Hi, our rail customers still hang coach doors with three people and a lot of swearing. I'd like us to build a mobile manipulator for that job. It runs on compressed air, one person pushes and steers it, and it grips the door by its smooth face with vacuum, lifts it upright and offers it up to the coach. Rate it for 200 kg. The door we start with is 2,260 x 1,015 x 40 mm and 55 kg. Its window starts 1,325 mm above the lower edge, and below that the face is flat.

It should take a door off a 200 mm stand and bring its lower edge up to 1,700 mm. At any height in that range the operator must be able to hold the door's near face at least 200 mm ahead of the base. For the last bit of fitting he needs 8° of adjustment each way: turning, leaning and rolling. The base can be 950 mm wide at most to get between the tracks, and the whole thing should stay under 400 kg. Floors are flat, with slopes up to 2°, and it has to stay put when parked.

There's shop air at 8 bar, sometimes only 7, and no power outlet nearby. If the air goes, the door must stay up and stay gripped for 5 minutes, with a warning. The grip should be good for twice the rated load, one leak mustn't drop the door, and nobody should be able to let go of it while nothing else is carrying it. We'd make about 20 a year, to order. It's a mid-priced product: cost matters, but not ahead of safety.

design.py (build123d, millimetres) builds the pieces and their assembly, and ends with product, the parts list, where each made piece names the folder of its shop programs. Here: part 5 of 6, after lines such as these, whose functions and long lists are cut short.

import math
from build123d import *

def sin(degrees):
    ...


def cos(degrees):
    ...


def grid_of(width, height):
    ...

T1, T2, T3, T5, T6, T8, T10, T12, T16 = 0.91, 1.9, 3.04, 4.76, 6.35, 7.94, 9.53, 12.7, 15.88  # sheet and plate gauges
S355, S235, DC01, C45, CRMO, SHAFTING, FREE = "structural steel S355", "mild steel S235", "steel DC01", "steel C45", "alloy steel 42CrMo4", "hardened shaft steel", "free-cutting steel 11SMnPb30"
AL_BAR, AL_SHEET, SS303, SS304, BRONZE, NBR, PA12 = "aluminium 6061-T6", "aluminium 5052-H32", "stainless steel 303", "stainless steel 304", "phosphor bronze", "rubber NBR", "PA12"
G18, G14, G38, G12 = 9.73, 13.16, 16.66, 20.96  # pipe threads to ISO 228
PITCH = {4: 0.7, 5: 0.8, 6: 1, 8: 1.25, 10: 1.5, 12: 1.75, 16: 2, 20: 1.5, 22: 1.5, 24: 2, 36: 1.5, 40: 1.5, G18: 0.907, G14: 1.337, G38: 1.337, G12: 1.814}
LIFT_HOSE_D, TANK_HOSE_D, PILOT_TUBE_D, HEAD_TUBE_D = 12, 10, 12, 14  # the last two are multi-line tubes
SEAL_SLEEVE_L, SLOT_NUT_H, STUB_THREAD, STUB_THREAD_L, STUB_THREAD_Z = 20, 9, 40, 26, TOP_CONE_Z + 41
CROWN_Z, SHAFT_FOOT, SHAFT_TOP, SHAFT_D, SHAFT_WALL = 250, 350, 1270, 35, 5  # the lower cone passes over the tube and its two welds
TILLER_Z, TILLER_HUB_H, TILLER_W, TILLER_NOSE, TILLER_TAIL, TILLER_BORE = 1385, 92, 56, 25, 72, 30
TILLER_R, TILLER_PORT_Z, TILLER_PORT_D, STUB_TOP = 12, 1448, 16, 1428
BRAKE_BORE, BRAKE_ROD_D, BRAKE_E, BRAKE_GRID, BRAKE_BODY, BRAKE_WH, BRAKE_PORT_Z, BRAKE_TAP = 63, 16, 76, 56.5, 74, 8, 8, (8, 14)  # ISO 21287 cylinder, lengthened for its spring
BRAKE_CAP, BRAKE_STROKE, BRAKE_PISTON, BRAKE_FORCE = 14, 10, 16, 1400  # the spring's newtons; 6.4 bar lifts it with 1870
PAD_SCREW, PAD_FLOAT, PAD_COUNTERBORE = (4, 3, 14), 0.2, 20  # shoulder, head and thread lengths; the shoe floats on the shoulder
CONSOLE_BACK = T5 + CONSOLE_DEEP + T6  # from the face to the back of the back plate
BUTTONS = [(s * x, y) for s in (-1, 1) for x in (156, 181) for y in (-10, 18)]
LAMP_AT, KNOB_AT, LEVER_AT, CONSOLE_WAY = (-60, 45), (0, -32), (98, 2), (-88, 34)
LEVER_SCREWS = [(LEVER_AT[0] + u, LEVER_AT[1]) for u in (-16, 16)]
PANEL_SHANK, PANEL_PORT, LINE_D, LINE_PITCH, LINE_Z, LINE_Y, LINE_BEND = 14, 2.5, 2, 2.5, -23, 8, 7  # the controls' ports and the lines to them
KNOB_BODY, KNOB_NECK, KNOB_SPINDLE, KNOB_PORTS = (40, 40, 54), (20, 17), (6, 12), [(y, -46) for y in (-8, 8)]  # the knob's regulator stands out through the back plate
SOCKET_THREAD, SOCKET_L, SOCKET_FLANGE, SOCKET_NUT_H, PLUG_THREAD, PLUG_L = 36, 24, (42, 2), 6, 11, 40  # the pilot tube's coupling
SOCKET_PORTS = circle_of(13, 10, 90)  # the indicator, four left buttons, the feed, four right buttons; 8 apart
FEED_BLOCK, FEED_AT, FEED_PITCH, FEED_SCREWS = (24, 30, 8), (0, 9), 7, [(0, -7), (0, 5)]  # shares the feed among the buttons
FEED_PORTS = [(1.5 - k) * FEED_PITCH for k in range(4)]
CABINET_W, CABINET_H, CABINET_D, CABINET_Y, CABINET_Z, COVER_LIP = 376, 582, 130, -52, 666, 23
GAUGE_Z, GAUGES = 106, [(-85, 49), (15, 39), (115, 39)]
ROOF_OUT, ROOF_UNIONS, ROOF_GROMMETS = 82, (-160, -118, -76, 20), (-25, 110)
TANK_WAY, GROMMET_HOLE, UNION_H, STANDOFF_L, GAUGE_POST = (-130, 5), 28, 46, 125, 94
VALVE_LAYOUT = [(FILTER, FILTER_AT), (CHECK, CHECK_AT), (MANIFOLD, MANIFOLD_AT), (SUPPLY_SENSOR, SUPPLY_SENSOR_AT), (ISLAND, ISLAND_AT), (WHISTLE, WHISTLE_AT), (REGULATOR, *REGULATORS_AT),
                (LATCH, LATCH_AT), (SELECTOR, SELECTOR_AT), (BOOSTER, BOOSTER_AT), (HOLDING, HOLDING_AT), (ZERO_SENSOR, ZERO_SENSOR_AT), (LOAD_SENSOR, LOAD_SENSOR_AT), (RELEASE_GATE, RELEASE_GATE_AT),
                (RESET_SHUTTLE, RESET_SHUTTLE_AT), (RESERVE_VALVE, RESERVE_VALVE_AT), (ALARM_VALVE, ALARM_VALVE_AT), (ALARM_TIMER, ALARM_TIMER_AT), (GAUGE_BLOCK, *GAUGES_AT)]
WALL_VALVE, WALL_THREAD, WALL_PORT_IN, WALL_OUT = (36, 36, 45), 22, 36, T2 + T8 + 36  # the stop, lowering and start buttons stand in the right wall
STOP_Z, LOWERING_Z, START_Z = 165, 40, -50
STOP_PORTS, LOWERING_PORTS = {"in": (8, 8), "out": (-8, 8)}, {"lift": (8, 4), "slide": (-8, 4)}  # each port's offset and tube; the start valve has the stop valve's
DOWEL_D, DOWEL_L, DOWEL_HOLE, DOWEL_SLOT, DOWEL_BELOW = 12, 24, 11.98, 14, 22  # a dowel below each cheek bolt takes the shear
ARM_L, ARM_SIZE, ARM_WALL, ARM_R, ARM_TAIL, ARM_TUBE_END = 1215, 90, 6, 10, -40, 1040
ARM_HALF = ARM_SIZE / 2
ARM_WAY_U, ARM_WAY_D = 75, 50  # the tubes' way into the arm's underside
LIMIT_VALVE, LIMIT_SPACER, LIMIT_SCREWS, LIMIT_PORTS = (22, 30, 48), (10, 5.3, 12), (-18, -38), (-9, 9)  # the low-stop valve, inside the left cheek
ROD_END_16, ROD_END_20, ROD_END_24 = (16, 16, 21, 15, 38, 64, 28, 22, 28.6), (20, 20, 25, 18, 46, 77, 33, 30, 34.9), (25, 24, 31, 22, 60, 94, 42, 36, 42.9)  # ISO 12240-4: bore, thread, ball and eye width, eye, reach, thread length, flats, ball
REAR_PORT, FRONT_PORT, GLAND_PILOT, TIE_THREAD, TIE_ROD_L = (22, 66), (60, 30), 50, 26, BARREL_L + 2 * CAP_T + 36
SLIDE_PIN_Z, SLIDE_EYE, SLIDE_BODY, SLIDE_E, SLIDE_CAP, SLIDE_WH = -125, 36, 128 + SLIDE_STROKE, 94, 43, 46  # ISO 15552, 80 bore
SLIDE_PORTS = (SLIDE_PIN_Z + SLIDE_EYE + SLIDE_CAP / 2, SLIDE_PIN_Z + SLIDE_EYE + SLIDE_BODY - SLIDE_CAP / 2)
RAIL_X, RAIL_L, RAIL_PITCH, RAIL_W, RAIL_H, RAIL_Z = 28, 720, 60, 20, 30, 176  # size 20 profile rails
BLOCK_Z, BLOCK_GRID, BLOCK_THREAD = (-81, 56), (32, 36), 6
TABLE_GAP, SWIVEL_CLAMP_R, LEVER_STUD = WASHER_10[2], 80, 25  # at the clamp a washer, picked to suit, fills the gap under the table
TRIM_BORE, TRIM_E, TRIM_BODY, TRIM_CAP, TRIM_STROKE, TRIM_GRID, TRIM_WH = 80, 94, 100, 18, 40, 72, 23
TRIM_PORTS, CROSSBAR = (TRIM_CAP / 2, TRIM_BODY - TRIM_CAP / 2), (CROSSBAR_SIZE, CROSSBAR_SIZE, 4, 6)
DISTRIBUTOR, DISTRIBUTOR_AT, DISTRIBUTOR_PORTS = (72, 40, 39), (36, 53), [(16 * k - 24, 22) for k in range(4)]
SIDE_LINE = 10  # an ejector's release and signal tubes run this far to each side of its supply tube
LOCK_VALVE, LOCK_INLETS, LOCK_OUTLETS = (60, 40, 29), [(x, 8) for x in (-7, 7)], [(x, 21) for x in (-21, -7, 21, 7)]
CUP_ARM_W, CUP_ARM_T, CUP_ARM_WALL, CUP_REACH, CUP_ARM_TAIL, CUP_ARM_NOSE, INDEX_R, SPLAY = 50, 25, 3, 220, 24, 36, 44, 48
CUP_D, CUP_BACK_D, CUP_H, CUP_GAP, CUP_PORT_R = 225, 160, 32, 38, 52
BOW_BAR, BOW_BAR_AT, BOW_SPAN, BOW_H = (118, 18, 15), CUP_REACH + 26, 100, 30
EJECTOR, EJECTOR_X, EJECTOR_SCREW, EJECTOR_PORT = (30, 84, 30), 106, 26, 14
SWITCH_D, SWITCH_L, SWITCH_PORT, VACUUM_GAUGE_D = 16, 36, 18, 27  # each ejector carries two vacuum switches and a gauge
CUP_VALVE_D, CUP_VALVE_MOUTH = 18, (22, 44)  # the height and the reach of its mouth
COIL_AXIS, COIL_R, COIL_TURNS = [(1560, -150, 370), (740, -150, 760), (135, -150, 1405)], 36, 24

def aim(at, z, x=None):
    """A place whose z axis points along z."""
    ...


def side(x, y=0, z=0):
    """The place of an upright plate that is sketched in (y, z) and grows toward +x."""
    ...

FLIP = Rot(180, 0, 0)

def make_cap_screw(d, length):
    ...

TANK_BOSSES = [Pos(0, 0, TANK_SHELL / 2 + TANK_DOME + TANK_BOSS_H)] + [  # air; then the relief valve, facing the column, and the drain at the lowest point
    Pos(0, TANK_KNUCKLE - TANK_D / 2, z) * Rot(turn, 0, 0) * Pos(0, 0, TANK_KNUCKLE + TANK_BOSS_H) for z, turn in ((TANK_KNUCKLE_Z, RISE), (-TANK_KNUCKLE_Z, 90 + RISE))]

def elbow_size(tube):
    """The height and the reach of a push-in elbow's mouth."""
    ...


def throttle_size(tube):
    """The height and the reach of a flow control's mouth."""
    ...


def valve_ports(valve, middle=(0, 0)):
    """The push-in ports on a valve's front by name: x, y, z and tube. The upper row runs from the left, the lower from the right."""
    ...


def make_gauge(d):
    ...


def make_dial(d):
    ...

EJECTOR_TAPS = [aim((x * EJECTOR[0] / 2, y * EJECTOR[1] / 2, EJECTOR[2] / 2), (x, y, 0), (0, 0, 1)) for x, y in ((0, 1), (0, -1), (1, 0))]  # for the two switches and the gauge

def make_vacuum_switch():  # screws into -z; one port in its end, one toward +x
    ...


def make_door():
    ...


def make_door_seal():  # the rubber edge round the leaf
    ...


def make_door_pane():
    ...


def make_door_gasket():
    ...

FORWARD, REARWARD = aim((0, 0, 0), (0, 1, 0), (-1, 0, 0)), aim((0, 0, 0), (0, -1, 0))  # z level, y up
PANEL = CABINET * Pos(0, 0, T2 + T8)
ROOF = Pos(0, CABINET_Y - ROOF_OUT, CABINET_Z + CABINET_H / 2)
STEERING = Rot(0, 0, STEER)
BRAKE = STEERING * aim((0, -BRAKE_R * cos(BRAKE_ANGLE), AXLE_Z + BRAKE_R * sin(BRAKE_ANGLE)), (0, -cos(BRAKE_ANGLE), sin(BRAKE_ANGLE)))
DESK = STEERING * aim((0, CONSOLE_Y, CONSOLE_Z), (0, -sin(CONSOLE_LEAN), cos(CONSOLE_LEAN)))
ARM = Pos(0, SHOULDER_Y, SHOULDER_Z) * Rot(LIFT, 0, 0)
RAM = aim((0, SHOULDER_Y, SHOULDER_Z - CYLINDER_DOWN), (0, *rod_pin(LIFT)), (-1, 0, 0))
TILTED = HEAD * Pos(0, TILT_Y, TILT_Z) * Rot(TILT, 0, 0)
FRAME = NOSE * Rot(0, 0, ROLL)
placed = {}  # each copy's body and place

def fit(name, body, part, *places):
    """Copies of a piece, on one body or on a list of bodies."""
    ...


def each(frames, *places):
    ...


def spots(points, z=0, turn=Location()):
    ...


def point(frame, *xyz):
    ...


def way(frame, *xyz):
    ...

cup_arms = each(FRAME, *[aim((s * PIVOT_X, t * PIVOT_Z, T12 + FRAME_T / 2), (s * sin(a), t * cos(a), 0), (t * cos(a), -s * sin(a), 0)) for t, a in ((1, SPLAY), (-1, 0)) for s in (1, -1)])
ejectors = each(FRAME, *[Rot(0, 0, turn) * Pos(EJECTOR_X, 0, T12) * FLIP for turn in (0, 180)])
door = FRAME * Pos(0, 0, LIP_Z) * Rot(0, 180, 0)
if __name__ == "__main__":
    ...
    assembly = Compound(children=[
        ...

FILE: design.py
        *fit("Ejector screw", "cup frame", make_cap_screw(5, 35), *each(ejectors, *[Pos(0, s * EJECTOR_SCREW, EJECTOR[2]) for s in (-1, 1)])),  # Ejector screw
        *fit("Grip switch", "cup frame", make_vacuum_switch(), ejectors[0] * EJECTOR_TAPS[0], ejectors[1] * EJECTOR_TAPS[1]),  # Grip switch
        *fit("Loss switch", "cup frame", make_vacuum_switch(), ejectors[0] * EJECTOR_TAPS[1], ejectors[1] * EJECTOR_TAPS[0]),  # Loss switch
        *fit("Vacuum gauge", "cup frame", make_gauge(VACUUM_GAUGE_D), *each(ejectors, EJECTOR_TAPS[2])),  # Vacuum gauge
        *fit("Vacuum dial", "cup frame", make_dial(VACUUM_GAUGE_D), *each(ejectors, EJECTOR_TAPS[2] * Pos(0, 0, 31))),  # Vacuum dial
        *fit("Door", "cup frame", make_door(), door),  # Door
        *fit("Door pane", "cup frame", make_door_pane(), door),  # Door pane
        *fit("Door gasket", "cup frame", make_door_gasket(), door),  # Door gasket
        *fit("Door seal", "cup frame", make_door_seal(), door),  # Door seal
    ])

    # ======== What each piece is
    PURPLE, PINK, ZINC, BLACK = "#9370c0 paint", "#e2609f paint", "zinc steel", "black paint"

    def made(material, finish, *kinds):
        return {kind: {"folder": kind.lower().replace(" ", "_"), "material": material, "finish": finish} for kind in kinds}

    def standard(name, *kinds):
        return {kind: {"bought": name, "finish": ZINC} for kind in kinds}

    def unit(name, material, finish, grams, *threads, **more):
        return {"bought": name, "material": material, "finish": finish, "grams": grams, **({"threads": list(threads)} if threads else {}), **more}

    def thread(male, d, length, place=Location(), pitch=None):
        """A thread that runs from that place into its -z."""
        return {"male": male, "d": d, "pitch": pitch or PITCH[d], "from": point(place), "to": point(place, 0, 0, -length)}

    def rod_end(size, name, sizes, grams):
        return {f"Rod end {size}": unit(name, "steel", ZINC, grams[0], thread(False, sizes[1], sizes[6], Pos(0, 0, -sizes[5]) * FLIP)), f"Rod end ball {size}": unit(name, "bearing steel", "chrome", grams[1])}

    def gauge(kind, name, grams):
        return {f"{kind} gauge": unit(name, "steel", BLACK, grams[0], thread(True, G18, 10)), f"{kind} dial": unit(name, "aluminium", "white paint", grams[1])}

    WHEEL = "heavy-duty wheel 200 x 50, black polyurethane on cast iron, two ball bearings 6205, 850 kg"
    BRAKE_CYLINDER = f"short-stroke air cylinder {BRAKE_BORE} x {BRAKE_STROKE}, spring-applied {BRAKE_FORCE} N, air-released from 5.5 bar, inside thread M10"
    SLIDE_CYLINDER = "ISO 15552 air cylinder 80 x 500 with rear eye, 3519 N at 7 bar"
    TRIM_CYLINDER = "short tie-rod air cylinder 80 x 40 with front trunnions, pulls 3299 N at 7 bar"
    GUIDE = "profile rail and carriage 20, standard, 720 long, 17.8 kN"
    CUP = "vacuum suction plate 225 mm, grey nitrile lip, M16, G1/4, 2000 N at -0.6 bar"
    LOAD = "glazed train door leaf"
    LIMIT = "plunger limit valve 3/2, normally open, spring return, switches at 2 of 6 mm, 4 mm tube"
    pieces = {
        **made(S355, PURPLE, "Column", "Bearing housing", "Foot flange", "Bearing cover", "Ballast", "Riser", "Spine", "Spine flange", "Saddle", "Cabinet ear", "Tank ear", "Cross beam", "Spine pad", "Leg", "Leg cap", "Front axle"),
        **made(S355, PURPLE, "Fork crown", "Lower stub", "Steering tube", "Upper stub", "Fork cheek", "Rear axle", "Brake bar"),
        **made(S355, PURPLE, "Swivel spindle", "Swivel table", "Upright", "Crossbar", "Trim lug", "Cradle side", "Shelf", "Nose plate", "Nut boss", "Roll housing", "Roll spindle", "Roll flange", "Frame plate", "Cup arm"),
        **made(S235, PINK, "Tiller lid", "Tiller side", "Tiller back", "Tiller belly", "Tiller foot"),
        **made(S355, PINK, "Tiller hub", "Cheek", "Trunnion", "Arm tube", "Arm fork", "Fork cover", "Fork lid", "Rod lug", "Clevis plate", "Clevis boss", "Clevis flange"),
        **made(S355, PINK, "Mast", "Mast lug", "Pivot boss", "Carriage face", "Strap", "Hub plate", "Hub rib", "Hub deck", "Swivel hub"),
        **made(S235, ZINC, "Front guard", "Rear guard", "Guard stay", "Stop ring", "Valve plate", "Bracket side", "Bracket web", "Handle plate", "Handle stub", "Handle bar"),
        **made(S355, BLACK, "Console back", "Grip tube"),
        **made(DC01, PURPLE, "Cabinet", "Cabinet cover"),
        **made(C45, ZINC, "Bearing flange", "Link", "Tie rod"),
        **made(C45, "chrome", "Piston rod"),
        **made(C45, "blackened steel", "Bearing seat", "Roll pivot", "Roll screw", "Roll collar"),
        **made(CRMO, "blackened steel", "Wide pin", "Rod pin", "Rear link pin", "Front link pin", "Top pin"),
        **made(SHAFTING, "blackened steel", "Foot pin", "Trim pin"),
        **made(FREE, ZINC, "End washer", "Seal sleeve", "Pivot cap", "Rod spacer", "Front link spacer", "Foot spacer", "Frame spacer"),
        **made(FREE, PINK, "Rear link spacer", "Top spacer"),
        **made(SS303, "stainless steel", "Cup stem"),
        **made(SS304, "stainless steel", "Stem spring"),
        **made(AL_BAR, "anodised aluminium", "Rear cap", "Front cap", "Barrel"),
        **made(AL_BAR, PURPLE, "Bow bar"),
        **made(AL_BAR, "aluminium", "Piston", "Brake pad"),
        **made(AL_SHEET, "anodised aluminium", "Console face", "Knob dial", "Rating plate", "Upper hose guard", "Lower hose guard", "Hose duct"),
        **made(BRONZE, "bronze", "Gland", "Roll nut"),
        **made(NBR, "black rubber", "Cushion"),
        **made(PA12, "black plastic", "Console rim", "Mast cap"),
        **standard("ISO4017 M6x12", "Bracket screw"), **standard("ISO4017 M8x70", "Foot bolt"), **standard("ISO4017 M10x20", "Tank bolt"),
        **standard("ISO4017 M10x25", "Spine bolt"), **standard("ISO4017 M10x50", "Index bolt"), **standard("ISO4017 M12x25", "Cheek bolt"),
        **standard("ISO4762 M5x12", "Block screw"), **standard("ISO4762 M5x14", "Rail screw"), **standard("ISO4762 M5x25", "Flange screw", "Bar screw", "Bow screw"),
        **standard("ISO4762 M5x35", "Short valve screw", "Lock valve screw", "Ejector screw"), **standard("ISO4762 M5x45", "Distributor screw"), **standard("ISO4762 M5x50", "Valve screw"), **standard("ISO4762 M5x60", "Long valve screw"),
        **standard("ISO4762 M6x16", "Ring screw"), **standard("ISO4762 M6x20", "Gland screw"), **standard("ISO4762 M8x20", "Cabinet screw"), **standard("ISO4762 M8x25", "Clevis screw", "Hub screw"), **standard("ISO4762 M8x45", "Trim screw"),
        **standard("ISO7380 M4x8", "Lip screw"), **standard("ISO7380 M4x12", "Feed screw"), **standard("ISO7380 M4x40", "Console screw"), **standard("ISO7380 M5x8", "Guard screw", "Hose guard screw", "Strap screw"), **standard("ISO7380 M5x10", "Lid screw"), **standard("ISO7380 M5x12", "Foot screw", "Lever screw"), **standard("ISO7380 M5x40", "Low-stop screw"),
        **standard("ISO7380 M6x10", "Stay screw"), **standard("ISO7380 M6x12", "Cover screw", "Handle screw", "Post screw", "Tiller screw"), **standard("ISO7380 M8x20", "Brake screw"), **standard("ISO7380 M8x12", "Pin screw"),
        **standard("ISO7380 M10x20", "Pivot screw"), **standard("ISO7380 M10x25", "Axle screw"), **standard("ISO7380 M10x45", "Frame screw"), **standard("ISO7380 M10x50", "Arm screw"),
        **standard("ISO4026 M6x10", "Tiller set screw"), **standard("TAPPING 4.2x16", "Mast cap screw"),
        **standard("CLINCH M4", "Clinch nut M4"), **standard("CLINCH M5", "Clinch nut M5"), **standard("CLINCH M6", "Clinch nut M6"),
        **standard("ISO4032 M24x2", "Piston nut"), **standard("ISO7040 M5", "Bar nut"), **standard("ISO7040 M8", "Foot nut"), **standard("ISO7040 M10", "Locknut M10"), **standard("ISO7040 M12", "Locknut M12"),
        **standard("ISO4035 M16", "Thin nut M16", "Stem nut"), **standard("ISO4035 M20x1.5", "Thin nut M20"), **standard("ISO4035 M24x2", "Thin nut M24"),
        **standard("ISO7089 M10", "Spine washer", "Clamp washer", "Pad washer"), **standard("ISO7089 M12", "Washer M12"),
        "Pin washer": unit("large washer ISO 7093 M8", "steel", ZINC, 6),
        "Peel shim": unit("laminated shim 11 x 28, peeled to 1.5 from a pack of 3 in layers of 0.05", "stainless steel", "stainless steel", 6),
        "Cheek dowel": unit("pull dowel ISO 8735, 12 m6 x 24, tapped M6", "bearing steel 100Cr6", "ground steel", 18, thread(False, 6, 12, Pos(0, 0, DOWEL_L))),
        "Stop pin": unit("through-hardened pin ISO 8734, 16 m6 x 60", "bearing steel 100Cr6", "ground steel", 94),
        "Tiller key": unit("parallel key DIN 6885 A 8 x 7 x 36", "steel C45", "steel", 15),
        "Slotted nut": unit("bearing lock nut KM8, M40 x 1.5", "steel", ZINC, 85, thread(False, 40, SLOT_NUT_H, FLIP)),
        "Standoff": unit("hexagon standoff M6 x 125, male and female", "steel", ZINC, 83, thread(True, 6, 7), thread(False, 6, 14, Pos(0, 0, STANDOFF_L))),
        "Frame post": unit("hexagon standoff M6 x 25, tapped through", "steel", ZINC, 12, thread(False, 6, CUP_ARM_T, FLIP)),
        "Bearing cup 32008": unit("taper roller bearing 32008, 40 x 68 x 19", "bearing steel 100Cr6", "ground steel", 89),
        "Bearing cone 32008": unit("taper roller bearing 32008, 40 x 68 x 19", "bearing steel 100Cr6", "ground steel", 181),
        "Bearing cup 32006": unit("taper roller bearing 32006, 30 x 55 x 17", "bearing steel 100Cr6", "ground steel", 56),
        "Bearing cone 32006": unit("taper roller bearing 32006, 30 x 55 x 17", "bearing steel 100Cr6", "ground steel", 114),
        "Shaft seal": unit("radial shaft seal 50 x 68 x 8, nitrile", "rubber NBR", "black rubber", 25),
        "Inner seal": unit("radial shaft seal 30 x 48 x 5, nitrile", "rubber NBR", "black rubber", 11),
        "Outer seal": unit("narrow radial shaft seal 45 x 55 x 4, nitrile", "rubber NBR", "black rubber", 6),
        "Pivot bush": unit("flanged sintered bush 25 x 32 x 20, flange 39 x 3.5", "sintered bronze", "bronze", 50),
        "Roll bush": unit("flanged sintered bush 30 x 38 x 20, flange 46 x 4", "sintered bronze", "bronze", 70),
        "Stem bush": unit("flanged sintered bush 16 x 22 x 32, flange 28 x 3", "sintered bronze", "bronze", 42),
        **rod_end("M16", "PTFE-lined rod end ISO 12240-4 K 16, inside thread M16, 28.5 kN", ROD_END_16, (157, 53)),
        **rod_end("M20", "PTFE-lined rod end ISO 12240-4 K 20, inside thread M20 x 1.5, 42.5 kN", ROD_END_20, (286, 94)),
        **rod_end("M24", "PTFE-lined rod end ISO 12240-4 K 25, inside thread M24 x 2, 68 kN", ROD_END_24, (581, 169)),
        "Cap O-ring": {"bought": "ORING 175x3.5"},
        "Piston seal": unit("low-friction pneumatic piston lip seal 180 x 165 x 10, nitrile", "rubber NBR", "black rubber", 35),
        "Guide band": unit("PTFE piston guide tape 15 x 1.5, cut to a 180 bore", "PTFE", "brown plastic", 28, flexible=True),
        "Rod wiper": unit("metal-cased pneumatic rod seal and wiper 40 x 50 x 7", "rubber NBR", "black rubber", 12),
        "Bellows": unit("sewn rod bellows 68 of coated fabric with a zip, tied cuffs 56 and 33", "fabric", "black fabric", 160),
        "Wheel centre": unit(WHEEL, "cast iron", "light grey paint", 2989),
        "Wheel tread": unit(WHEEL, "polyurethane", "black rubber", 392),
        "Wheel bearings": unit(WHEEL, "bearing steel", "steel", 299),
        "Tank": unit("air receiver 24 litres, 11 bar, G1/2 ports", "steel", PURPLE, 9500, *[thread(False, G12, 14, boss) for boss in TANK_BOSSES]),
        "Relief valve": unit("safety relief valve G1/2, 10 bar", "brass", "brass", 110, thread(True, G12, 10)),
        "Drain cock": unit("condensate drain cock G1/2", "brass", "brass", 60, thread(True, G12, 10)),
        "Silencer": unit("plastic silencer G1/2 with one-way exhaust throttle, set to 8 mm2", "HDPE", "white plastic", 40, thread(True, G12, 10)),
        "Tank elbow": unit("push-in elbow G1/2, 10 mm tube, swivelling", "brass", "nickel", 45, thread(True, G12, 6)),
        "Hose-burst valve": unit("swivelling hose-burst valve G1/2, shuts above 700 l/min, 12 mm tube", "brass", "nickel", 70, thread(True, G12, 6)),
        "Slide elbow": unit("banjo one-way flow control G3/8, meter-out, 8 mm tube", "brass", "nickel", 70, thread(True, G38, 6)),
        "Trim throttle": unit("banjo one-way flow control G1/8, meter-out, 6 mm tube", "brass", "nickel", 28, thread(True, G18, 6)),
        "Cup valve": unit("swivelling vacuum holding valve G1/4, 8 mm tube: a check valve whose bypass opens at 1.5 bar for the blow-off", "brass", "nickel", 85, thread(True, G14, 6)),
        "Small elbow": unit("push-in elbow G1/8, 6 mm tube, swivelling", "brass", "nickel", 12, thread(True, G18, 6)),
        "Lift union": unit("push-in bulkhead union M20 x 1.5, 12 mm tube", "brass", "nickel", 90, thread(True, 20, 20)),
        "Bulkhead union": unit("push-in bulkhead union M20 x 1.5 with reducers, 8 mm tube", "brass", "nickel", 100, thread(True, 20, 20)),
        "Grommet": unit("rubber grommet for a 28 hole in 2 sheet, bore 22", "rubber", "black rubber", 4),
        "Arm grommet": unit("rubber grommet for a 50 hole in 6 plate, bore 44", "rubber", "black rubber", 9),
        "Grip": unit("rubber hand grip for 22 tube", "rubber", "black rubber", 45),
        "Bow handle": unit("bow handle 100, tapped M5", "aluminium", BLACK, 45, *[thread(False, 5, 12, Pos(s * BOW_SPAN / 2, 0, 0) * FLIP) for s in (-1, 1)]),
        "Clamping lever": unit("adjustable clamping lever M10 x 25, lever 78 mm, zinc die-cast", "zinc", BLACK, 142, thread(True, 10, LEVER_STUD)),
        "Hand wheel": unit("disc hand wheel 100, bore 12, with cross hole", "aluminium", BLACK, 190),
        "Spring pin": unit("slotted spring pin ISO 8752, 4 x 24", "spring steel", "blackened steel", 1.5),
        "Brake cylinder": unit(BRAKE_CYLINDER, "aluminium", "aluminium", 820, *[thread(False, *BRAKE_TAP, p) for p in spots(grid_of(BRAKE_GRID, BRAKE_GRID), 0, FLIP)], thread(False, G18, 7, side(BRAKE_E / 2, 0, BRAKE_PORT_Z))),
        "Brake rod": unit(BRAKE_CYLINDER, "stainless steel", "stainless steel", 190, thread(False, 10, 16, Pos(0, 0, -BRAKE_WH) * FLIP)),
        "Pad screw": unit("low-head shoulder screw 12 x 4, M10", "alloy steel", "blackened steel", 17, thread(True, 10, PAD_SCREW[2])),
        "Brake lining": unit("moulded brake lining off the roll, 30 x 3, friction 0.5", "phenolic laminate", "dark grey plastic", 6),
        "Slide cylinder": unit(SLIDE_CYLINDER, "aluminium", "anodised aluminium", 5200, *[thread(False, G38, 10, Pos(0, -SLIDE_E / 2, z - SLIDE_PIN_Z) * REARWARD) for z in SLIDE_PORTS]),
        "Slide rod": unit(SLIDE_CYLINDER, "steel C45", "chrome", 2680, thread(True, 20, 40, FLIP)),

        "Trim cylinder": unit(TRIM_CYLINDER, "aluminium", "aluminium", 1300, *[thread(False, G18, 7, Pos(0, TRIM_E / 2, z) * FORWARD) for z in TRIM_PORTS]),
        "Trim rod": unit(TRIM_CYLINDER, "steel C45", "chrome", 560, thread(True, 16, 32)),
        "Trim block": unit("trunnion block ISO 15552 AT4 for a 16 pin, with bronze bush", "aluminium", "anodised aluminium", 95),
        "Tilt lock valve": unit("double pilot-operated check valve, two outlets a line, 6 mm tube, 10 bar", "aluminium", BLACK, 170),
        "Rail": unit(GUIDE, "bearing steel", "ground steel", 1590),
        "Rail block": unit(GUIDE, "bearing steel", "ground steel", 300, *[thread(False, 5, BLOCK_THREAD, p) for p in spots(grid_of(*BLOCK_GRID), RAIL_H)]),
        "Filter regulator": unit("filter-regulator with automatic drain and backflow, 40 micron, 10 bar", "aluminium", "aluminium", 680),
        "Balance regulator": unit("precision pressure regulator, 0.1 to 8 bar", "aluminium", "aluminium", 340),
        "Check valve": unit("check valve block with three supply tappings and a tank port, 10 bar", "aluminium", "aluminium", 190),
        "Selector valve": unit("shuttle valve that passes on the higher pressure, 10 bar", "aluminium", "aluminium", 190),
        "Zero sensor": unit("adjustable pressure sensing valve 3/2, normally open, set to 2.4 bar", "aluminium", "aluminium", 200),
        "Release gate": unit("air-piloted valve 5/2 with spring return, switches at 1.5 bar, 10 bar", "aluminium", "aluminium", 190),
        "Reset shuttle": unit("shuttle valve, OR element, 4 mm tube, 10 bar", "aluminium", "aluminium", 120),
        "Reserve valve": unit("pressure protection valve with inlet tapping and backflow, shuts under 4 bar, 8 mm tube", "aluminium", "aluminium", 140),
        "Alarm valve": unit("air-piloted valve 3/2, normally open, NOT element, 4 mm tube, 10 bar", "aluminium", "aluminium", 130),
        "Alarm timer": unit("air time-delay valve 3/2, normally open, set to 10 seconds, 10 bar", "aluminium", "aluminium", 160),
        "Supply sensor": unit("adjustable pressure sensing valve 5/2, 800 l/min, set to 6.5 bar", "aluminium", "aluminium", 200),
        "Load sensor": unit("adjustable pressure sensing valve 3/2, normally open, internally piloted, set to 2.5 bar", "aluminium", "aluminium", 200),
        "Load latch": unit("memory valve 3/2 with two air pilots and a detent, 10 bar", "aluminium", "aluminium", 190),
        "Booster": unit("volume booster 1:1, its inlet throttled to 3 mm2 and its exhaust to 6 mm2, 10 bar", "aluminium", "aluminium", 680),
        "Holding valve": unit("pilot-operated check valve for 12 mm tube, with three tappings on the cylinder's side, 10 bar", "aluminium", "aluminium", 210),
        "Manifold": unit("air distributor block with two galleries, four and five ways, 10 bar", "aluminium", "aluminium", 600),
        "Valve island": unit("air-piloted valve island with two multi-tube sockets: a 5/3 with pilot check valves, an open-centre 5/3, a latching 3/2, a 3/2 and a two-hand block, 10 bar", "aluminium", "aluminium", 1050),
        "Whistle": unit("air whistle with a 1 mm jet, on a three-way shuttle block, 95 dB, 10 bar", "aluminium", "aluminium", 200),
        "Gauge block": unit("gauge post with push-in port, G1/8", "aluminium", "aluminium", 220, thread(False, G18, 14, Pos(0, 0, GAUGE_POST))),
        "Stop valve": unit("panel dump valve 3/2, normally open, 800 l/min, 10 bar", "aluminium", "aluminium", 130, thread(False, WALL_THREAD, 14)),
        "Stop button": unit("red mushroom head 40 for an air valve, latching, key release, M22 x 1.5", "PA6", "red plastic", 40, thread(True, WALL_THREAD, 13)),
        "Lowering valve": unit("double panel bleed valve 2/2, normally shut, orifices 2 and 1, 10 bar", "aluminium", "aluminium", 130, thread(False, WALL_THREAD, 14)),
        "Lowering button": unit("flush push head for an air valve, M22 x 1.5", "PA6", "black plastic", 15, thread(True, WALL_THREAD, 13)),
        "Start valve": unit("panel reset valve 3/2, opened by hand and held open by its own outlet pressure, 800 l/min, 10 bar", "aluminium", "aluminium", 140, thread(False, WALL_THREAD, 14)),
        "Start button": unit("green flush push head for an air valve, M22 x 1.5", "PA6", "green plastic", 15, thread(True, WALL_THREAD, 13)),
        "Low-stop valve": unit(LIMIT, "aluminium", BLACK, 75),
        "Low-stop plunger": unit(LIMIT, "stainless steel", "stainless steel", 8),
        "Low-stop spacer": unit("spacer sleeve 10 x 5.3 x 12", "steel", ZINC, 5),
        **gauge("Supply", "air gauge 50 with rear stud G1/8, 10 bar", (90, 4)),
        **gauge("Balance", "air gauge 40 with rear stud G1/8, 10 bar", (70, 2)),
        **gauge("Vacuum", "vacuum gauge 27 with rear stud G1/8 and red sector, -1 to 0 bar", (35, 1)),
        "Button": unit("miniature 3/2 air push-button valve M12 x 1", "brass", "black plastic", 18, thread(True, 12, 10, pitch=1)),
        "Vacuum indicator": unit("green pneumatic indicator, M20 x 1.5", "PA6", "green plastic", 15, thread(True, 20, 10)),
        "Trim regulator": unit("relieving precision regulator for panels, body 40 x 40 x 54, 0.1 to 7 bar, 4 mm tube", "aluminium", BLACK, 190,
                               thread(True, *KNOB_NECK, FLIP), thread(True, *KNOB_SPINDLE, Pos(0, 0, KNOB_NECK[1]) * FLIP)),
        "Trim knob": unit("star knob 54 with skirt and pointer, locking insert M6", "PA6", "black plastic", 40, thread(False, KNOB_SPINDLE[0], 10, Pos(0, 0, 23))),
        "Console socket": unit("keyed ten-way multi-tube bulkhead socket M36 x 1.5, 2 mm tubes", "aluminium", "aluminium", 70, thread(True, SOCKET_THREAD, SOCKET_L)),
        "Socket nut": unit("bulkhead lock nut M36 x 1.5", "brass", "nickel", 22, thread(False, SOCKET_THREAD, SOCKET_NUT_H, FLIP)),
        "Feed block": unit("miniature air manifold, one inlet and eight outlets, 2 mm tube", "aluminium", "aluminium", 15),
        "Console plug": unit("keyed ten-way multi-tube plug with coupling nut and tube clamp", "aluminium", BLACK, 60, thread(False, SOCKET_THREAD, PLUG_THREAD, FLIP)),
        "Lever valve": unit("hand lever air valve 3/2 with a detent at both ends", "aluminium", BLACK, 110, *[thread(False, 5, 10, Pos(x - LEVER_AT[0], 0, 0)) for x, _ in LEVER_SCREWS]),
        "Head distributor": unit("multi-tube connector block, six lines to eight push-in ports, 10 bar", "aluminium", BLACK, 280),
        "Ejector": unit("air-saving vacuum ejector, nozzle 0.7, with filter, check valve, blow-off port and three G1/8 tappings, keeps -0.8 to -0.85 bar", "aluminium", "aluminium", 170, *[thread(False, G18, 10.5, tap) for tap in EJECTOR_TAPS]),
        "Grip switch": unit("pneumatic vacuum switch 3/2, normally shut, G1/8, set to -0.75 bar", "aluminium", BLACK, 25, thread(True, G18, 6)),
        "Loss switch": unit("pneumatic vacuum switch 3/2, normally open, G1/8, set to -0.15 bar", "aluminium", BLACK, 25, thread(True, G18, 6)),
        "Cup back": unit(CUP, "aluminium", "aluminium", 510, thread(False, 16, 20, FLIP), thread(False, G14, 9, Pos(CUP_PORT_R, 0, 0) * FLIP)),
        "Cup lip": unit(CUP, "rubber NBR", "#8f979b plastic", 300),
        "Door": unit(LOAD, "aluminium", "#2b2e2d paint", 45500, prop=True),
        "Door pane": unit(LOAD, "glass", "clear", 6500, prop=True),
        "Door gasket": unit(LOAD, "rubber EPDM", "black rubber", 200, prop=True),
        "Door seal": unit(LOAD, "rubber EPDM", "black rubber", 2500, prop=True),
    }

    pieces["Tie rod"]["threads"] = [thread(True, 12, TIE_THREAD, end) for end in (FLIP, Pos(0, 0, TIE_ROD_L))]

    def names(kind, *numbers):
        """Those copies of a piece, or all of them."""
        return [f"{kind}-{k}" for k in numbers] or [copy for copy in placed if copy.rpartition("-")[0] == kind]

    def expand(*items):
        return [copy for item in items for copy in ([item] if item in placed else names(item))]

    def join(how, host, *others):
        """Joins each of the others to every copy of host on its own body."""
        return [[b, a, how] for a in expand(host) for b in expand(*others) if placed[a][0] == placed[b][0]]

    def join_in_turn(how, firsts, seconds):
        return [[a, b, how] for a, b in zip(firsts, seconds, strict=True)]

    joins = [  # all welds are MAG; their beads are not drawn
        *join("weld", "Column", "Bearing housing", "Riser", "Saddle-1", "Cabinet ear"), *join("weld", "Bearing housing-1", "Foot flange"), *join("weld", "Bearing housing-2", "Saddle-2"),
        *join("weld", "Riser", "Spine", "Tank ear"), *join("weld", "Spine", "Spine flange"), *join("weld", "Cross beam", "Leg", "Spine pad"),
        *join_in_turn("weld", expand("Leg cap", "Front axle"), 2 * names("Leg")),
        *join("weld", "Fork crown", "Lower stub", "Fork cheek"), *join("weld", "Steering tube", "Lower stub", "Upper stub"), *join("weld", "Fork cheek", "Rear axle", "Brake bar"),
        *join("weld", "Tiller side", "Tiller hub", "Tiller back", "Tiller belly", "Tiller foot"), *join("weld", "Console back", "Grip tube"),
        *join("weld", "Arm tube", "Trunnion", "Arm fork", "Rod lug"), *join("weld", "Arm fork", "Fork cover", "Fork lid"), *join("weld", "Bracket web", "Bracket side"),
        *join_in_turn("weld", expand("Handle plate", "Handle bar"), 2 * names("Handle stub")),
        *join("weld", "Clevis plate", "Trunnion", "Clevis boss", "Clevis flange"), *join("weld", "Mast lug", "Mast", "Pivot boss"),
        *join("weld", "Carriage face", "Strap"), *join("weld", "Hub plate", "Hub rib", "Hub deck"), *join("weld", "Swivel hub", "Hub rib", "Hub deck"),
        *join("weld", "Swivel table", "Swivel spindle", "Upright", "Crossbar"), *join("weld", "Crossbar", "Trim lug"),
        *join("weld", "Cradle side", "Pivot boss", "Shelf", "Nose plate", "Roll housing"), *join("weld", "Nose plate", "Roll housing", "Nut boss"), *join("weld", "Roll flange", "Roll spindle"),
        *join_in_turn("press", expand("Bearing cup 32008", "Shaft seal"), 2 * expand("Bearing seat", "Swivel hub", "Swivel hub")),
        *join_in_turn("glue", names("Bearing seat"), names("Bearing housing")),  # steel-filled epoxy, cured while a mandrel holds both seats in line; shoulder and cover shut each one in
        *join_in_turn("press", names("Bearing cone 32008", 1, 3), expand("Lower stub", "Swivel spindle")),
        *join_in_turn("press", expand("Bearing cup 32006", "Inner seal", "Outer seal"), 3 * names("Bearing flange")), *join_in_turn("press", names("Stem bush") + names("Frame spacer")[6:], names("Cup arm", 1, 2, 3, 4, 1, 1, 2, 2, 3, 3, 4, 4)),
        *join_in_turn("press", expand("Clinch nut M6", "Clinch nut M5"), names("Front guard") + names("Rear guard", 1, 1, 2, 2)), *join("press", "Cabinet", "Clinch nut M4"),
        *join_in_turn("press", names("Grip"), expand("Grip tube", "Handle bar")), *join_in_turn("press", names("Cheek dowel"), names("Saddle", 1, 1, 2, 2)),
        *join("press", "Pivot boss", "Pivot bush"), *join("press", "Roll housing", "Roll bush"), *join("press", "Gland", "Rod wiper"), *join("press", "Tiller hub", "Stop pin"), *join("press", "Roll screw", "Spring pin"),
        *join_in_turn("glue", names("Cushion"), expand("Rear cap", "Front cap")), *join("glue", "Cabinet cover", "Rating plate"), *join("glue", "Brake pad", "Brake lining"),
        *join("glue", "Piston", "Piston rod"),  # anaerobic compound seals the piston on its rod
    ]

    # ======== Order of assembly
    def put(*items, own=(0, 0, 1), world=None, travel=90):
        """Steps for these pieces in turn; each copy comes along its own axis unless a way is given."""
        steps = []
        for item in items:
            ways = {}
            for copy in expand(*([item] if isinstance(item, str) else item)):
                ways.setdefault(tuple(world or way(placed[copy][1], *own)), []).append(copy)
            steps += [{"put": copies, "from": list(source), "travel": travel} for source, copies in ways.items()]
        return steps

    def put_unit(kinds, *numbers, own=(0, 0, 1), travel=90):
        """The parts of a bought unit go in together."""
        return [{"put": [f"{kind}-{k}" for kind in kinds], "from": way(placed[f"{kinds[0]}-{k}"][1], *own), "travel": travel} for k in numbers]

    def put_pair(kind, first=1, travel=90):
        """A left and a right plate, each from its side."""
        return put(f"{kind}-{first}", own=BACK, travel=travel) + put(f"{kind}-{first + 1}", travel=travel)

    def put_by(item, frame, *moves):
        """A way in of several straight moves, given from the place outward."""
        return [{"put": expand(item), "path": [point(Location((0, 0, 0), frame.orientation), *move) for move in moves]}]

    def group(name, first, *steps):
        return [{"group": name, "steps": [{"put": first if isinstance(first, list) else [first]}, *(step for some in steps for step in some)]}]

    def bring(name, source, travel=200):
        return [{"put": ["@" + name], "from": list(source), "travel": travel}]

    def pin_ends(*numbers):
        return put(names("Pin washer", *numbers), names("Pin screw", *numbers), travel=25)

    BACK, AHEAD, ASTERN, ABOVE, BELOW, LEFT, RIGHT = (0, 0, -1), (0, 1, 0), (0, -1, 0), (0, 0, 1), (0, 0, -1), (-1, 0, 0), (1, 0, 0)
    ram_out, ram_in, arm_up, arm_down = way(RAM, 0, 0, 1), way(RAM, 0, 0, -1), way(ARM, 0, 0, 1), way(ARM, 0, 0, -1)
    weldments = [
        *group("chassis", "Column-1", put("Bearing housing"), put("Foot flange", own=BACK), put("Riser", "Spine", "Spine flange", "Saddle", world=AHEAD), put("Cabinet ear", world=ASTERN), put("Tank ear", own=AHEAD)),
        *group("front frame", "Cross beam-1", put("Spine pad", "Leg", "Leg cap"), put_pair("Front axle", travel=160)),
        *group("fork", "Fork crown-1", put("Lower stub", "Steering tube", "Upper stub"), put("Fork cheek", world=BELOW), put("Rear axle", travel=260), put("Brake bar", world=way(STEERING, *ASTERN), travel=160)),
        *group("tiller", "Tiller hub-1", put("Tiller side-1", own=BACK), put("Tiller belly", "Tiller back", "Tiller side-2", world=way(STEERING, *RIGHT)), put("Tiller foot"), put("Stop pin", own=BACK)),
        *group("handlebar", "Console back-1", put("Grip tube", own=LEFT)),
        *group("arm", "Arm tube-1", put("Trunnion-1", travel=160), put("Rod lug", world=arm_down), put_pair("Arm fork"), put("Fork cover", "Fork lid")),
        *group("bracket", "Bracket web-1", put_pair("Bracket side")),
        *(step for k in (1, 2) for step in group(f"handle {k}", f"Handle plate-{k}", put(f"Handle stub-{k}"), put(f"Handle bar-{k}", own=BACK))),
        *group("clevis", "Clevis flange-1", put("Clevis plate", world=ram_in), put("Clevis boss", "Trunnion-2", travel=160)),
        *group("mast", "Mast-1", put("Mast lug", world=ASTERN), put("Pivot boss-1", travel=120)),
        *group("carriage", "Carriage face-1", put_pair("Strap")),
        *group("hub", "Hub plate-1", put("Hub rib-2", "Swivel hub", world=AHEAD), put("Hub rib-1", own=BACK), put("Hub deck", travel=120)),
        *group("table", "Swivel table-1", put("Swivel spindle", own=BACK), put("Crossbar", "Upright", "Trim lug", world=ABOVE)),
        *group("cradle", "Nose plate-1", put("Roll housing", "Nut boss", own=BACK), put_pair("Cradle side"), put("Pivot boss-2", travel=120), put("Shelf")),
        *group("roll shaft", "Roll flange-1", put("Roll spindle", own=BACK)),
    ]
    subassemblies = [
        *(step for k in (1, 2) for step in group(f"brake {k}", [f"Brake cylinder-{k}", f"Brake rod-{k}"], put(f"Pad washer-{k}", f"Brake pad-{k}", names("Brake lining", 2 * k - 1, 2 * k), world=way(BRAKE, *BACK)), put(f"Pad screw-{k}", f"Small elbow-{k}"))),
        *group("steering", "@fork", bring("brake 1", way(STEERING, *LEFT)), bring("brake 2", way(STEERING, *RIGHT)), put("Brake screw", travel=25), put("Bearing cover", "Shaft seal-1", "Bearing cone 32008-1", world=ABOVE, travel=1200)),
        *(step for k in (1, 2, 3, 4) for step in group(f"front guard {k}", f"Front guard-{k}", put(f"Clinch nut M6-{k}", travel=20))),
        *(step for k in (1, 2) for step in group(f"rear guard {k}", f"Rear guard-{k}", put(names("Clinch nut M5", 2 * k - 1, 2 * k), travel=20))),
        *group("valves", "Valve plate-1", put("Filter regulator", "Balance regulator", "Check valve", "Selector valve", "Zero sensor", "Supply sensor", "Load sensor", "Load latch", "Holding valve", "Booster", "Manifold", "Valve island"),
               put("Release gate", "Reset shuttle", "Reserve valve", "Alarm valve", "Alarm timer", "Whistle", "Gauge block", "Short valve screw", "Valve screw", "Long valve screw", "Standoff"),
               put_unit(("Supply gauge", "Supply dial"), 1), put_unit(("Balance gauge", "Balance dial"), 1, 2)),
        *group("controls", "Console face-1", put("Trim regulator", own=BACK), put("Button", "Vacuum indicator", "Knob dial", "Thin nut M20-8", "Trim knob")),  # piped to the socket on the bench, before the console is shut
        *group("cabinet", "Cabinet-1", put("Clinch nut M4", "Lift union", "Bulkhead union", names("Thin nut M20", 1, 2, 3, 4), "Grommet", travel=40)),
        *group("piston", "Piston-1", put("Piston rod", "Piston nut"), put("Piston seal", own=BACK), [{"put": ["Guide band-1"], "in_place": "wound"}]),
        *group("cylinder head", "Front cap-1", put("Cap O-ring-2", "Cushion-2", "Gland", "Gland screw", "Rod wiper", "Silencer")),
        *group("cylinder", "Rear cap-1", put("Cap O-ring-1", "Cushion-1", "Hose-burst valve", "Barrel"), bring("clevis", ram_in), put("Clevis screw"), bring("piston", ram_out), bring("cylinder head", ram_out, 500),
               put("Tie rod", travel=460), put(names("Locknut M12", *range(1, 9))), put("Thin nut M24", own=BACK), put_unit(("Rod end M24", "Rod end ball M24"), 1), [{"put": ["Bellows-1"], "in_place": "opened"}]),
        *group("linkage", "@arm", put("Arm grommet"), bring("bracket", arm_up), put("Bracket screw"), bring("handle 1", LEFT), bring("handle 2", RIGHT), put("Handle screw", travel=140), bring("cylinder", arm_down), put("Rod spacer", world=arm_down),
               put("Rod pin", names("End washer", 11, 12), names("Pivot screw", 10, 11))),
        *group("link", "Link-1", put(names("Thin nut M20", 5, 6), own=BACK), put_unit(("Rod end M20", "Rod end ball M20"), 1, 2)),
        *group("slide", "@mast", put(names("Pivot bush", 1, 2), "Rail", "Rail screw"), put(names("Rail block", 1, 2), names("Rail block", 3, 4), world=ABOVE, travel=320),
               put_unit(("Slide cylinder", "Slide rod"), 1, travel=720), put("Foot spacer", world=BELOW), put("Foot pin", travel=120), pin_ends(5, 6), put("Slide elbow"), put("Mast cap", travel=600), put("Mast cap screw"),
               put("Thin nut M20-7", own=BACK), put_unit(("Rod end M20", "Rod end ball M20"), 3), bring("carriage", AHEAD), put("Block screw"), put("Top spacer", world=ABOVE), put("Top pin", travel=170), pin_ends(7, 8),
               bring("hub", AHEAD), put("Hub screw", "Strap screw"), put("Upper hose guard", "Lower hose guard", own=BACK), put("Hose duct", "Hose guard screw")),
        *group("swivel", "@table", put("Shaft seal-3", "Bearing cone 32008-3", own=BACK, travel=170), put("Head distributor", own=BACK), put("Distributor screw")),
        *group("tilt", "@cradle", put(names("Pivot bush", 3, 4)), put("Roll bush", travel=25), put_unit(("Trim cylinder", "Trim rod"), 1, 2), put("Trim block", own=RIGHT, travel=25), put("Trim screw"), put("Trim throttle", travel=25), put("Thin nut M16"),
               put_unit(("Rod end M16", "Rod end ball M16"), 1, 2), put("Tilt lock valve", "Lock valve screw"), put("Roll nut", own=BACK, travel=40), pin_ends(14)),
        *(step for k in (1, 2, 3, 4) for step in group(
            f"cup arm {k}", f"Cup arm-{k}", put(names("Frame spacer", 2 * k + 5, 2 * k + 6), f"Stem bush-{k}", f"Cup stem-{k}", f"Washer M12-{k + 4}", f"Locknut M12-{k + 8}", f"Bow bar-{k}"),
            put(names("Bar nut", 2 * k - 1, 2 * k), world=way(cup_arms[k - 1], *ABOVE)), put(names("Bar screw", 2 * k - 1, 2 * k), f"Bow handle-{k}", names("Bow screw", 2 * k - 1, 2 * k)))),
        *(step for k in (1, 2) for step in group(f"ejector {k}", f"Ejector-{k}", put(f"Grip switch-{k}", f"Loss switch-{k}"), put_unit(("Vacuum gauge", "Vacuum dial"), k))),
        *group("cup frame", "@roll shaft", put("Frame plate-1", names("Frame spacer")[:6], "Frame post", names("Post screw")[:8]), *[bring(f"cup arm {k}", way(FRAME, 0, 0, 1)) for k in (1, 2, 3, 4)],
               put("Frame plate-2"), put("Roll pivot", own=BACK), pin_ends(13), put("Frame screw", names("Post screw")[8:], "Arm screw", "Index bolt", "Locknut M10"), *[bring(f"ejector {k}", way(FRAME, *BACK)) for k in (1, 2)],
               put("Ejector screw", "Stem spring"), put("Stem nut", own=BACK), put_unit(("Cup back", "Cup lip"), 1, 2, 3, 4), put("Cup valve", travel=25)),
    ]
    final = [
        {"put": ["@chassis"]}, *put("Bearing seat"), *bring("front frame", AHEAD), *put("Spine washer", "Spine bolt", names("Bearing cup 32008", 1, 2)), *bring("steering", BELOW, 1200), *put("Ballast", world=ASTERN, travel=300), *put("Foot bolt", travel=75),
        *put_by("Foot nut-1", Pos(), (0, 0, -13), (-200, 0, 0)), *put_by("Foot nut-2", Pos(), (0, 0, -13), (-200, 0, 0)), *put_by("Foot nut-3", Pos(), (0, 0, -13), (200, 0, 0)), *put_by("Foot nut-4", Pos(), (0, 0, -13), (200, 0, 0)),
        *put("Bearing cone 32008-2", "Seal sleeve-1", "Shaft seal-2", "Stop ring", "Ring screw", "Slotted nut-1", "Slotted nut-2", "Tiller key", travel=130),
        *put_unit(("Wheel centre", "Wheel tread", "Wheel bearings"), *range(1, 7)), *put(names("End washer", *range(1, 7))),
        *(step for k, source in enumerate(2 * [LEFT, RIGHT], 1) for step in bring(f"front guard {k}", source, 90)), *bring("rear guard 1", way(STEERING, *LEFT), 320), *bring("rear guard 2", way(STEERING, *RIGHT), 320),
        *put("Axle screw", "Guard screw", "Guard stay", "Stay screw", travel=30),
        *put("Tank", world=LEFT, travel=200), *put("Tank bolt", "Tank elbow", "Relief valve", "Drain cock", travel=20),
        *bring("cabinet", ASTERN), *bring("valves", ASTERN), *put("Cabinet screw", travel=150), *put("Stop valve", "Lowering valve", "Start valve", world=ASTERN, travel=130), *put("Stop button", "Lowering button", "Start button"),
        *put("Cabinet cover", own=BACK), *put("Cover screw", "Lip screw", "Rating plate"),
        *put("Cheek-1", own=BACK), *put(names("Washer M12", 1, 3), names("Cheek bolt", 1, 3)), *put("Low-stop spacer"), *put_unit(("Low-stop valve", "Low-stop plunger"), 1, own=RIGHT), *put("Low-stop screw"),
        *bring("linkage", RIGHT, 300), *put("Cheek-2", names("Washer M12", 2, 4), names("Cheek bolt", 2, 4), travel=30),
        *put("Cheek dowel", "Bearing flange", "Flange screw", "Inner seal", "Bearing cup 32006", "Bearing cone 32006", "Peel shim", names("Pivot cap", 1, 2, 3, 4), names("Pivot screw", 1, 2, 3, 4), "Outer seal"),
        *bring("slide", AHEAD), *put("Wide pin-1", names("End washer", 7, 8), names("Pivot screw", 6, 7), travel=120),
        *bring("link", arm_up), *put("Rear link spacer", "Front link spacer", world=arm_up), *put("Rear link pin", "Front link pin", travel=140), *pin_ends(1, 2, 3, 4),
        *put(names("Bearing cup 32008", 3, 4), "Clamp washer-1"), *bring("swivel", ABOVE, 170), *put("Bearing cone 32008-4", "Seal sleeve-2", "Shaft seal-4", "Slotted nut-3", "Slotted nut-4", "Clamp washer-2", "Clamping lever-1"),
        *bring("tilt", ABOVE), *put("Wide pin-2", names("End washer", 9, 10), names("Pivot screw", 8, 9), travel=120), *put_pair("Trim pin"), *pin_ends(9, 10, 11, 12),
        *bring("cup frame", way(FRAME, 0, 0, 1)), *put_by("Pivot cap-5", TILTED, (0, -10, 0), (0, 0, 500)), *put_by("Pivot screw-5", TILTED, (0, -22, 0), (0, 0, 500)),
        *put("Roll collar", own=RIGHT), *put("Roll screw", own=BACK, travel=160), *put("Hand wheel", "Spring pin", travel=40), *pin_ends(15),
        *bring("tiller", ABOVE), *put("Tiller set screw", "Tiller screw", "Tiller lid", "Lid screw"),
        *bring("handlebar", way(DESK, 0, 0, 1)), *put("Foot screw"), *put("Lever valve", own=BACK, travel=20), *put("Lever screw", "Console rim", "Console socket", "Feed block", "Feed screw"), *put("Socket nut", "Console plug", travel=25),
        *bring("controls", way(DESK, 0, 0, 1), 70), *put("Console screw"), *put("Grip", travel=120),
        *put_unit(("Door", "Door pane", "Door gasket", "Door seal"), 1, own=BACK),
    ]

    # ======== Hoses and tubes; the cable ties that hold them are not drawn
    def via(body, frame, *stations):
        """Points of a tube on one body: x, y, z and the heading there, in that frame."""
        return [[body, point(frame, *s[:3]), way(frame, *s[3:])] for s in stations]

    def on(copy, *stations):
        return via(*placed[copy], *stations)

    def into_elbow(copy, d, size=elbow_size):
        high, reach = size(d)
        return on(copy, (reach + 2, 0, high, *LEFT), (reach - 8, 0, high, *LEFT))

    def tube(d, *runs, finish="black rubber"):
        return {"d": d, "finish": finish, "through": [station for run in runs for station in run]}

    def wall_ports(ports, z):
        return {name: (CABINET_W / 2 - T2 - WALL_PORT_IN, z + aside, WALL_OUT - T2 - T8 + WALL_VALVE[0] / 2, d) for name, (aside, d) in ports.items()}

    def out_of(start, toward, height):
        """Out of a valve's port, and bent over at that height toward a point of the valve plate."""
        x, y, z, d = start
        bend = 3 * d + 1
        u, v, _ = Vector(toward[0] - x, toward[1] - y).normalized() * bend
        return via("base", PANEL, (x, y, z - 8, *ABOVE), (x, y, height - bend, *ABOVE), (x + u, y + v, height, u, v, 0))

    def backward(run):
        return [[body, at, [-v for v in heading]] for body, at, heading in reversed(run)]

    def jumper(start, end, height):
        return tube(start[3], out_of(start, end, height), backward(out_of(end, start, height)))

    def to_roof(start, passing, x, height, above=UNION_H, y=0):
        """From a port up between the gauges and through the cabinet's roof."""
        level = max(GAUGE_Z, start[1] + 40)
        return out_of(start, (passing, level), height) + via("base", PANEL, (passing, level, height, *AHEAD)) + via("base", ROOF, (x, y, -24, *ABOVE), (x, y, above, *ABOVE))

    def beside_pilot_tube(start, passing, height, angle):
        """A 4 mm tube that shares the pilot tube's grommet."""
        r = PILOT_TUBE_D / 2 + 2.5
        return to_roof(start, passing, ROOF_GROMMETS[0] + r * cos(angle), height, 8, r * sin(angle))

    def to_tiller(x):
        """Up the column and over to the tiller, in a loop that takes up the steering."""
        return (via("base", Pos(x, 0, 0), (-22, -78, 1130, 0, 0.15, 1), (-18, -70, 1225, *ABOVE))
                + via("steering", STEERING * Pos(x, 0, 0), (0, -100, 1332, 0.3, -1, 0), (14, -138, 1290, *BELOW), (10, -138, 1190, -0.2, 0, -1)))

    def knob_tube(k, x):
        y, z = KNOB_PORTS[k]
        return (to_tiller(x) + via("steering", STEERING, (x - 18, -137, 1090, -0.25, 0, -1), (x - 40, -175, 1046, -0.35, -1, -0.2))
                + on("Trim regulator-1", (-46, y + 4, z - 26, 0, -0.4, 1), (-KNOB_BODY[0] / 2 - 4, y, z, *RIGHT), (8 - KNOB_BODY[0] / 2, y, z, *RIGHT)))

    def to_low_stop(k):
        """Round the column's left side and up between the cheeks."""
        u, aside = LIMIT_PORTS[k], 6 * k
        return (via("base", Pos(), (-34 - aside, -102, 988, -0.4, 1, 0), (-58 - aside, 10, 990, *AHEAD), (-40 - aside, 82 + aside, 1045, *ABOVE), (-34, 90 + aside, 1140, 0, 0.25, 1))
                + on("Low-stop valve-1", (0, u, -LIMIT_VALVE[2] - 6, *ABOVE), (0, u, 8 - LIMIT_VALVE[2], *ABOVE)))

    def up_the_arm(x, wide):
        """Round the column's right side, up between the cheeks and along the inside of the arm."""
        return (via("base", Pos(), (wide, 5, 995 + x, 0, 1, -0.1), (x + 42, 72, 995 + x, -1, 0.3, 0), (x, 82, 1045, *ABOVE), (x, 82, 1130, *ABOVE))
                + via("arm", ARM, (x, ARM_WAY_U, 3 - ARM_HALF, 0, 1, 1), (x, ARM_WAY_U + 110, 0, *AHEAD), (8 + 1.8 * x, ARM_TUBE_END - 70, -10, *AHEAD)))

    def coil():
        """The supply hose's turns, a quarter at a time, about an axis that sags."""
        start, middle, end = (Vector(p) for p in COIL_AXIS)
        axis = Bezier(start, middle, end)
        lead = axis.length / COIL_TURNS / (2 * math.pi)
        frames = [aim(axis @ (k / COIL_TURNS / 4), tuple(axis % (k / COIL_TURNS / 4)), AHEAD) * Rot(0, 0, 90 * k) for k in range(4 * COIL_TURNS + 1)]
        bodies = ["base"] * (len(frames) - 4) + ["steering"] * 4  # the last turn is tied to the tiller
        return [station for body, frame in zip(bodies, frames) for station in via(body, frame, (COIL_R, 0, 0, 0, COIL_R, lead))]

    def brake_tube(k, s):
        x = 3.2 * s
        return tube(6, on("Lever valve-1", (-5 * s, 5, -9, *AHEAD), (-5 * s, 16, -9, *AHEAD)),
                    via("steering", STEERING, (50 - x, -150, 1260, 0, 0.1, 1), (95 - x, -125 + x, 1415, 0.1, 0.1, 1), (62, -118 + x, TILLER_PORT_Z, *LEFT), (x, -TILLER_TAIL - 4, TILLER_PORT_Z, *AHEAD),
                        (x, -20, TILLER_PORT_Z, *AHEAD), (x, 0, STUB_TOP, *BELOW), (x, 0, CROWN_Z - 16, *BELOW), (x, -26, 208, *ASTERN), (6 * s, -145, 198, 0, -1, -0.25), (26 * s, -172, 182, s, 0, -0.6)), into_elbow(f"Small elbow-{k}", 6))

    def from_socket(k, s, z=LINE_Z):
        """A line inside the console, up from the socket and bent toward side s."""
        u, v, _ = Vector(CONSOLE_WAY) + Vector(SOCKET_PORTS[k])
        return via("steering", DESK, (u, v, T6 - CONSOLE_BACK - 4, *ABOVE), (u, v, z - LINE_BEND, *ABOVE), (u + s * LINE_BEND, v, z, s, 0, 0))

    def into_control(s, x, y):
        return via("steering", DESK, (x - s * LINE_BEND, y, LINE_Z, s, 0, 0), (x, y, LINE_Z + LINE_BEND, *ABOVE), (x, y, 4 - PANEL_SHANK, *ABOVE))

    def button_lines(s):
        """A signal and a feed line for each button of one side; those of the outer buttons pass between the inner ones."""
        inner_low, inner_high, outer_low, outer_high = [(x, y) for x, y in BUTTONS if s * x > 0]
        lines = []
        for k, (x, y) in enumerate((inner_high, outer_high, outer_low, inner_low)):
            lane = LINE_Y + (3.5 - 2 * k) * LINE_PITCH
            feed = on("Feed block-1", *[(s * (FEED_BLOCK[0] / 2 + u), FEED_PORTS[k], FEED_BLOCK[2] / 2, s, 0, 0) for u in (-4, 2)])
            straight = sorted({abs(inner_low[0]) - 26, abs(x) - 26})
            past_the_indicator = [(LAMP_AT[0] + 10, lane + 22, LINE_Z + 3, 1, -0.15, 0)] * (s > 0)
            lines += [tube(LINE_D, from_socket(-s * (k + 1), s, LINE_Z + 3 + 3 * (k % 2)), via("steering", DESK, *past_the_indicator, *[(s * u, lane, LINE_Z, s, 0, 0) for u in straight]), into_control(s, x, y + PANEL_PORT)),
                      tube(LINE_D, feed, via("steering", DESK, *[(s * u, lane - LINE_PITCH, LINE_Z - 4, s, 0, 0) for u in (38, *straight)]), into_control(s, x, y - PANEL_PORT))]
        return lines

    def from_distributor(k, aside=0):
        x, z = DISTRIBUTOR_PORTS[k]
        return on("Head distributor-1", (x, DISTRIBUTOR[1] / 2 + 1, aside - z, *AHEAD), (x, DISTRIBUTOR[1] / 2 + 10, aside - z, *AHEAD))

    def into_ejector(k, x, y):
        return on(f"Ejector-{k}", (x, y, EJECTOR[2] + 11, *BELOW), (x, y, EJECTOR[2], *BELOW))

    def over_the_cradle(aside):
        return from_distributor(2, aside) + via("cradle", TILTED, (aside - 72, -24, 110, 0.05, -0.1, 1), (10, -28, 180 - aside, *RIGHT))

    def ejector_lines(d, aside):
        """The same line to the left ejector, and over the cradle to the right one."""
        return [tube(d, from_distributor(3, aside), via("cradle", TILTED, (aside - 97, -3, 58, -0.3, 0, 1)), into_ejector(1, -aside, 0)),
                tube(d, over_the_cradle(aside), via("cradle", TILTED, (106 - aside, -14, 122, 0, 0.3, -1)), into_ejector(2, -aside, 0))]

    def into_switch(copy):
        return on(copy, (SWITCH_D / 2 + 4, 0, SWITCH_PORT, *LEFT), (0, 0, SWITCH_PORT, *LEFT))

    def switch_chain(kind, first, second, s):
        """From an ejector's supply through its own switch, and across to the other ejector's, above the roll axis (s = 1) or below it."""
        ends = [on(f"{kind}-{k}", (0, 0, SWITCH_L - 8, *ABOVE), (0, 0, SWITCH_L + 4, *ABOVE)) for k in (first, second)]
        return [tube(4, backward(into_ejector(first, SIDE_LINE, 0)), on(f"Ejector-{first}", (SIDE_LINE + 2, -24, EJECTOR[2] + 28, *ASTERN)), into_switch(f"{kind}-{first}")),
                tube(4, ends[0], via("cup frame", FRAME, *[(s * x, s * 98, 4, -s, 0, 0) for x in (86, -86)]), backward(ends[1]))]

    def from_lock_valve(x, z):
        return on("Tilt lock valve-1", (x, LOCK_VALVE[1] / 2 - 5, z, *AHEAD), (x, LOCK_VALVE[1] / 2 + 6, z, *AHEAD))

    def trim_tube(k, *passing):
        return tube(6, from_lock_valve(*LOCK_OUTLETS[k - 1]), via("cradle", TILTED, *passing), into_elbow(f"Trim throttle-{k}", 6, throttle_size))

    def from_ejector(k, s):
        """A cup's tube, out of the port toward that end of the ejector."""
        return backward(into_ejector(k, 0, s * EJECTOR_PORT)) + on(f"Ejector-{k}", (0, s * (EJECTOR_PORT + 30), EJECTOR[2] + 42, 0, s, 0))

    def into_cup(k):
        return into_elbow(f"Cup valve-{k}", 8, lambda d: CUP_VALVE_MOUTH)

    def upper_cup_tube(k, s, high):
        return tube(8, from_ejector(k, s), on(f"Cup valve-{k}", (175, 0, high, -1, 0, -0.5), (105, 0, 62, -1, 0, -1.1)), into_cup(k))

    def lower_cup_tube(ejector, cup, s):
        """Across to the other side, so that each ejector holds a diagonal pair of cups."""
        return tube(8, from_ejector(ejector, s), via("cup frame", FRAME, (s * 92, -140, -8, -0.35 * s, -1, 0.3), (0, -225, 34 + 8 * s, -s, -0.6, 0.3)), into_cup(cup))

    (air_filter, check, manifold, supply_sensor, island, whistle, empty, loaded, latch, selector, booster, holding, zero_sensor, load_sensor, release_gate,
     reset_shuttle, reserve_valve, alarm_valve, alarm_timer, tank_gauge, lift_gauge, knob_gauge) = [valve_ports(valve, middle) for valve, *middles in VALVE_LAYOUT for middle in middles]
    stop, lowering, start = wall_ports(STOP_PORTS, STOP_Z), wall_ports(LOWERING_PORTS, LOWERING_Z), wall_ports(STOP_PORTS, START_Z)
    lift_union, raise_union, lower_union, supply_union = ROOF_UNIONS
    hoses = [
        # Supply and reserve
        tube(8, via("base", Pos(), (COIL_AXIS[0][0] + 260, -150, 12, *LEFT)), coil(), via("steering", Pos(), (62, -108, 1320, -0.2, 0, -1)), via("base", Pos(), (50, -100, 1130, *BELOW)),
             via("base", ROOF, (supply_union, 0, UNION_H, *BELOW), (supply_union, 0, 20, *BELOW)), finish="#c0302c plastic"),
        tube(8, to_roof(air_filter["in"], 78, supply_union, 118, 20)),
        jumper(air_filter["out"], check["in"], 112), jumper(check["out"], manifold["tank"], 74), jumper(manifold["gauge"], tank_gauge["in"], 98), jumper(manifold["island"], island["reserve"], 76),
        tube(TANK_HOSE_D, out_of(check["tank"], TANK_WAY, 102), backward(out_of((*TANK_WAY, -17, TANK_HOSE_D), check["tank"], 102)), on("Tank elbow-1", (85, 25, 45, -0.6, -0.5, -0.6)), into_elbow("Tank elbow-1", TANK_HOSE_D)),
        # The drives have air only while the supply is there and the stop button is out, and the start button has been pressed since
        jumper(check["supply"], supply_sensor["sense"], 108), jumper(manifold["sensor"], supply_sensor["in"], 84), jumper(supply_sensor["high"], stop["in"], 90), jumper(stop["out"], start["in"], 116), jumper(start["out"], manifold["start"], 108),
        jumper(manifold["booster"], booster["in"], 118), jumper(manifold["drives"], island["drives"], 92), jumper(manifold["holding"], holding["pilot"], 120),
        # Lift
        jumper(check["empty"], empty["in"], 106), jumper(empty["out"], selector["empty"], 118), jumper(check["loaded"], loaded["in"], 74),
        tube(4, beside_pilot_tube(loaded["out"], 16, 90, -5), knob_tube(0, 15)), tube(4, beside_pilot_tube(latch["in"], -4, 82, -40), knob_tube(1, 10)),
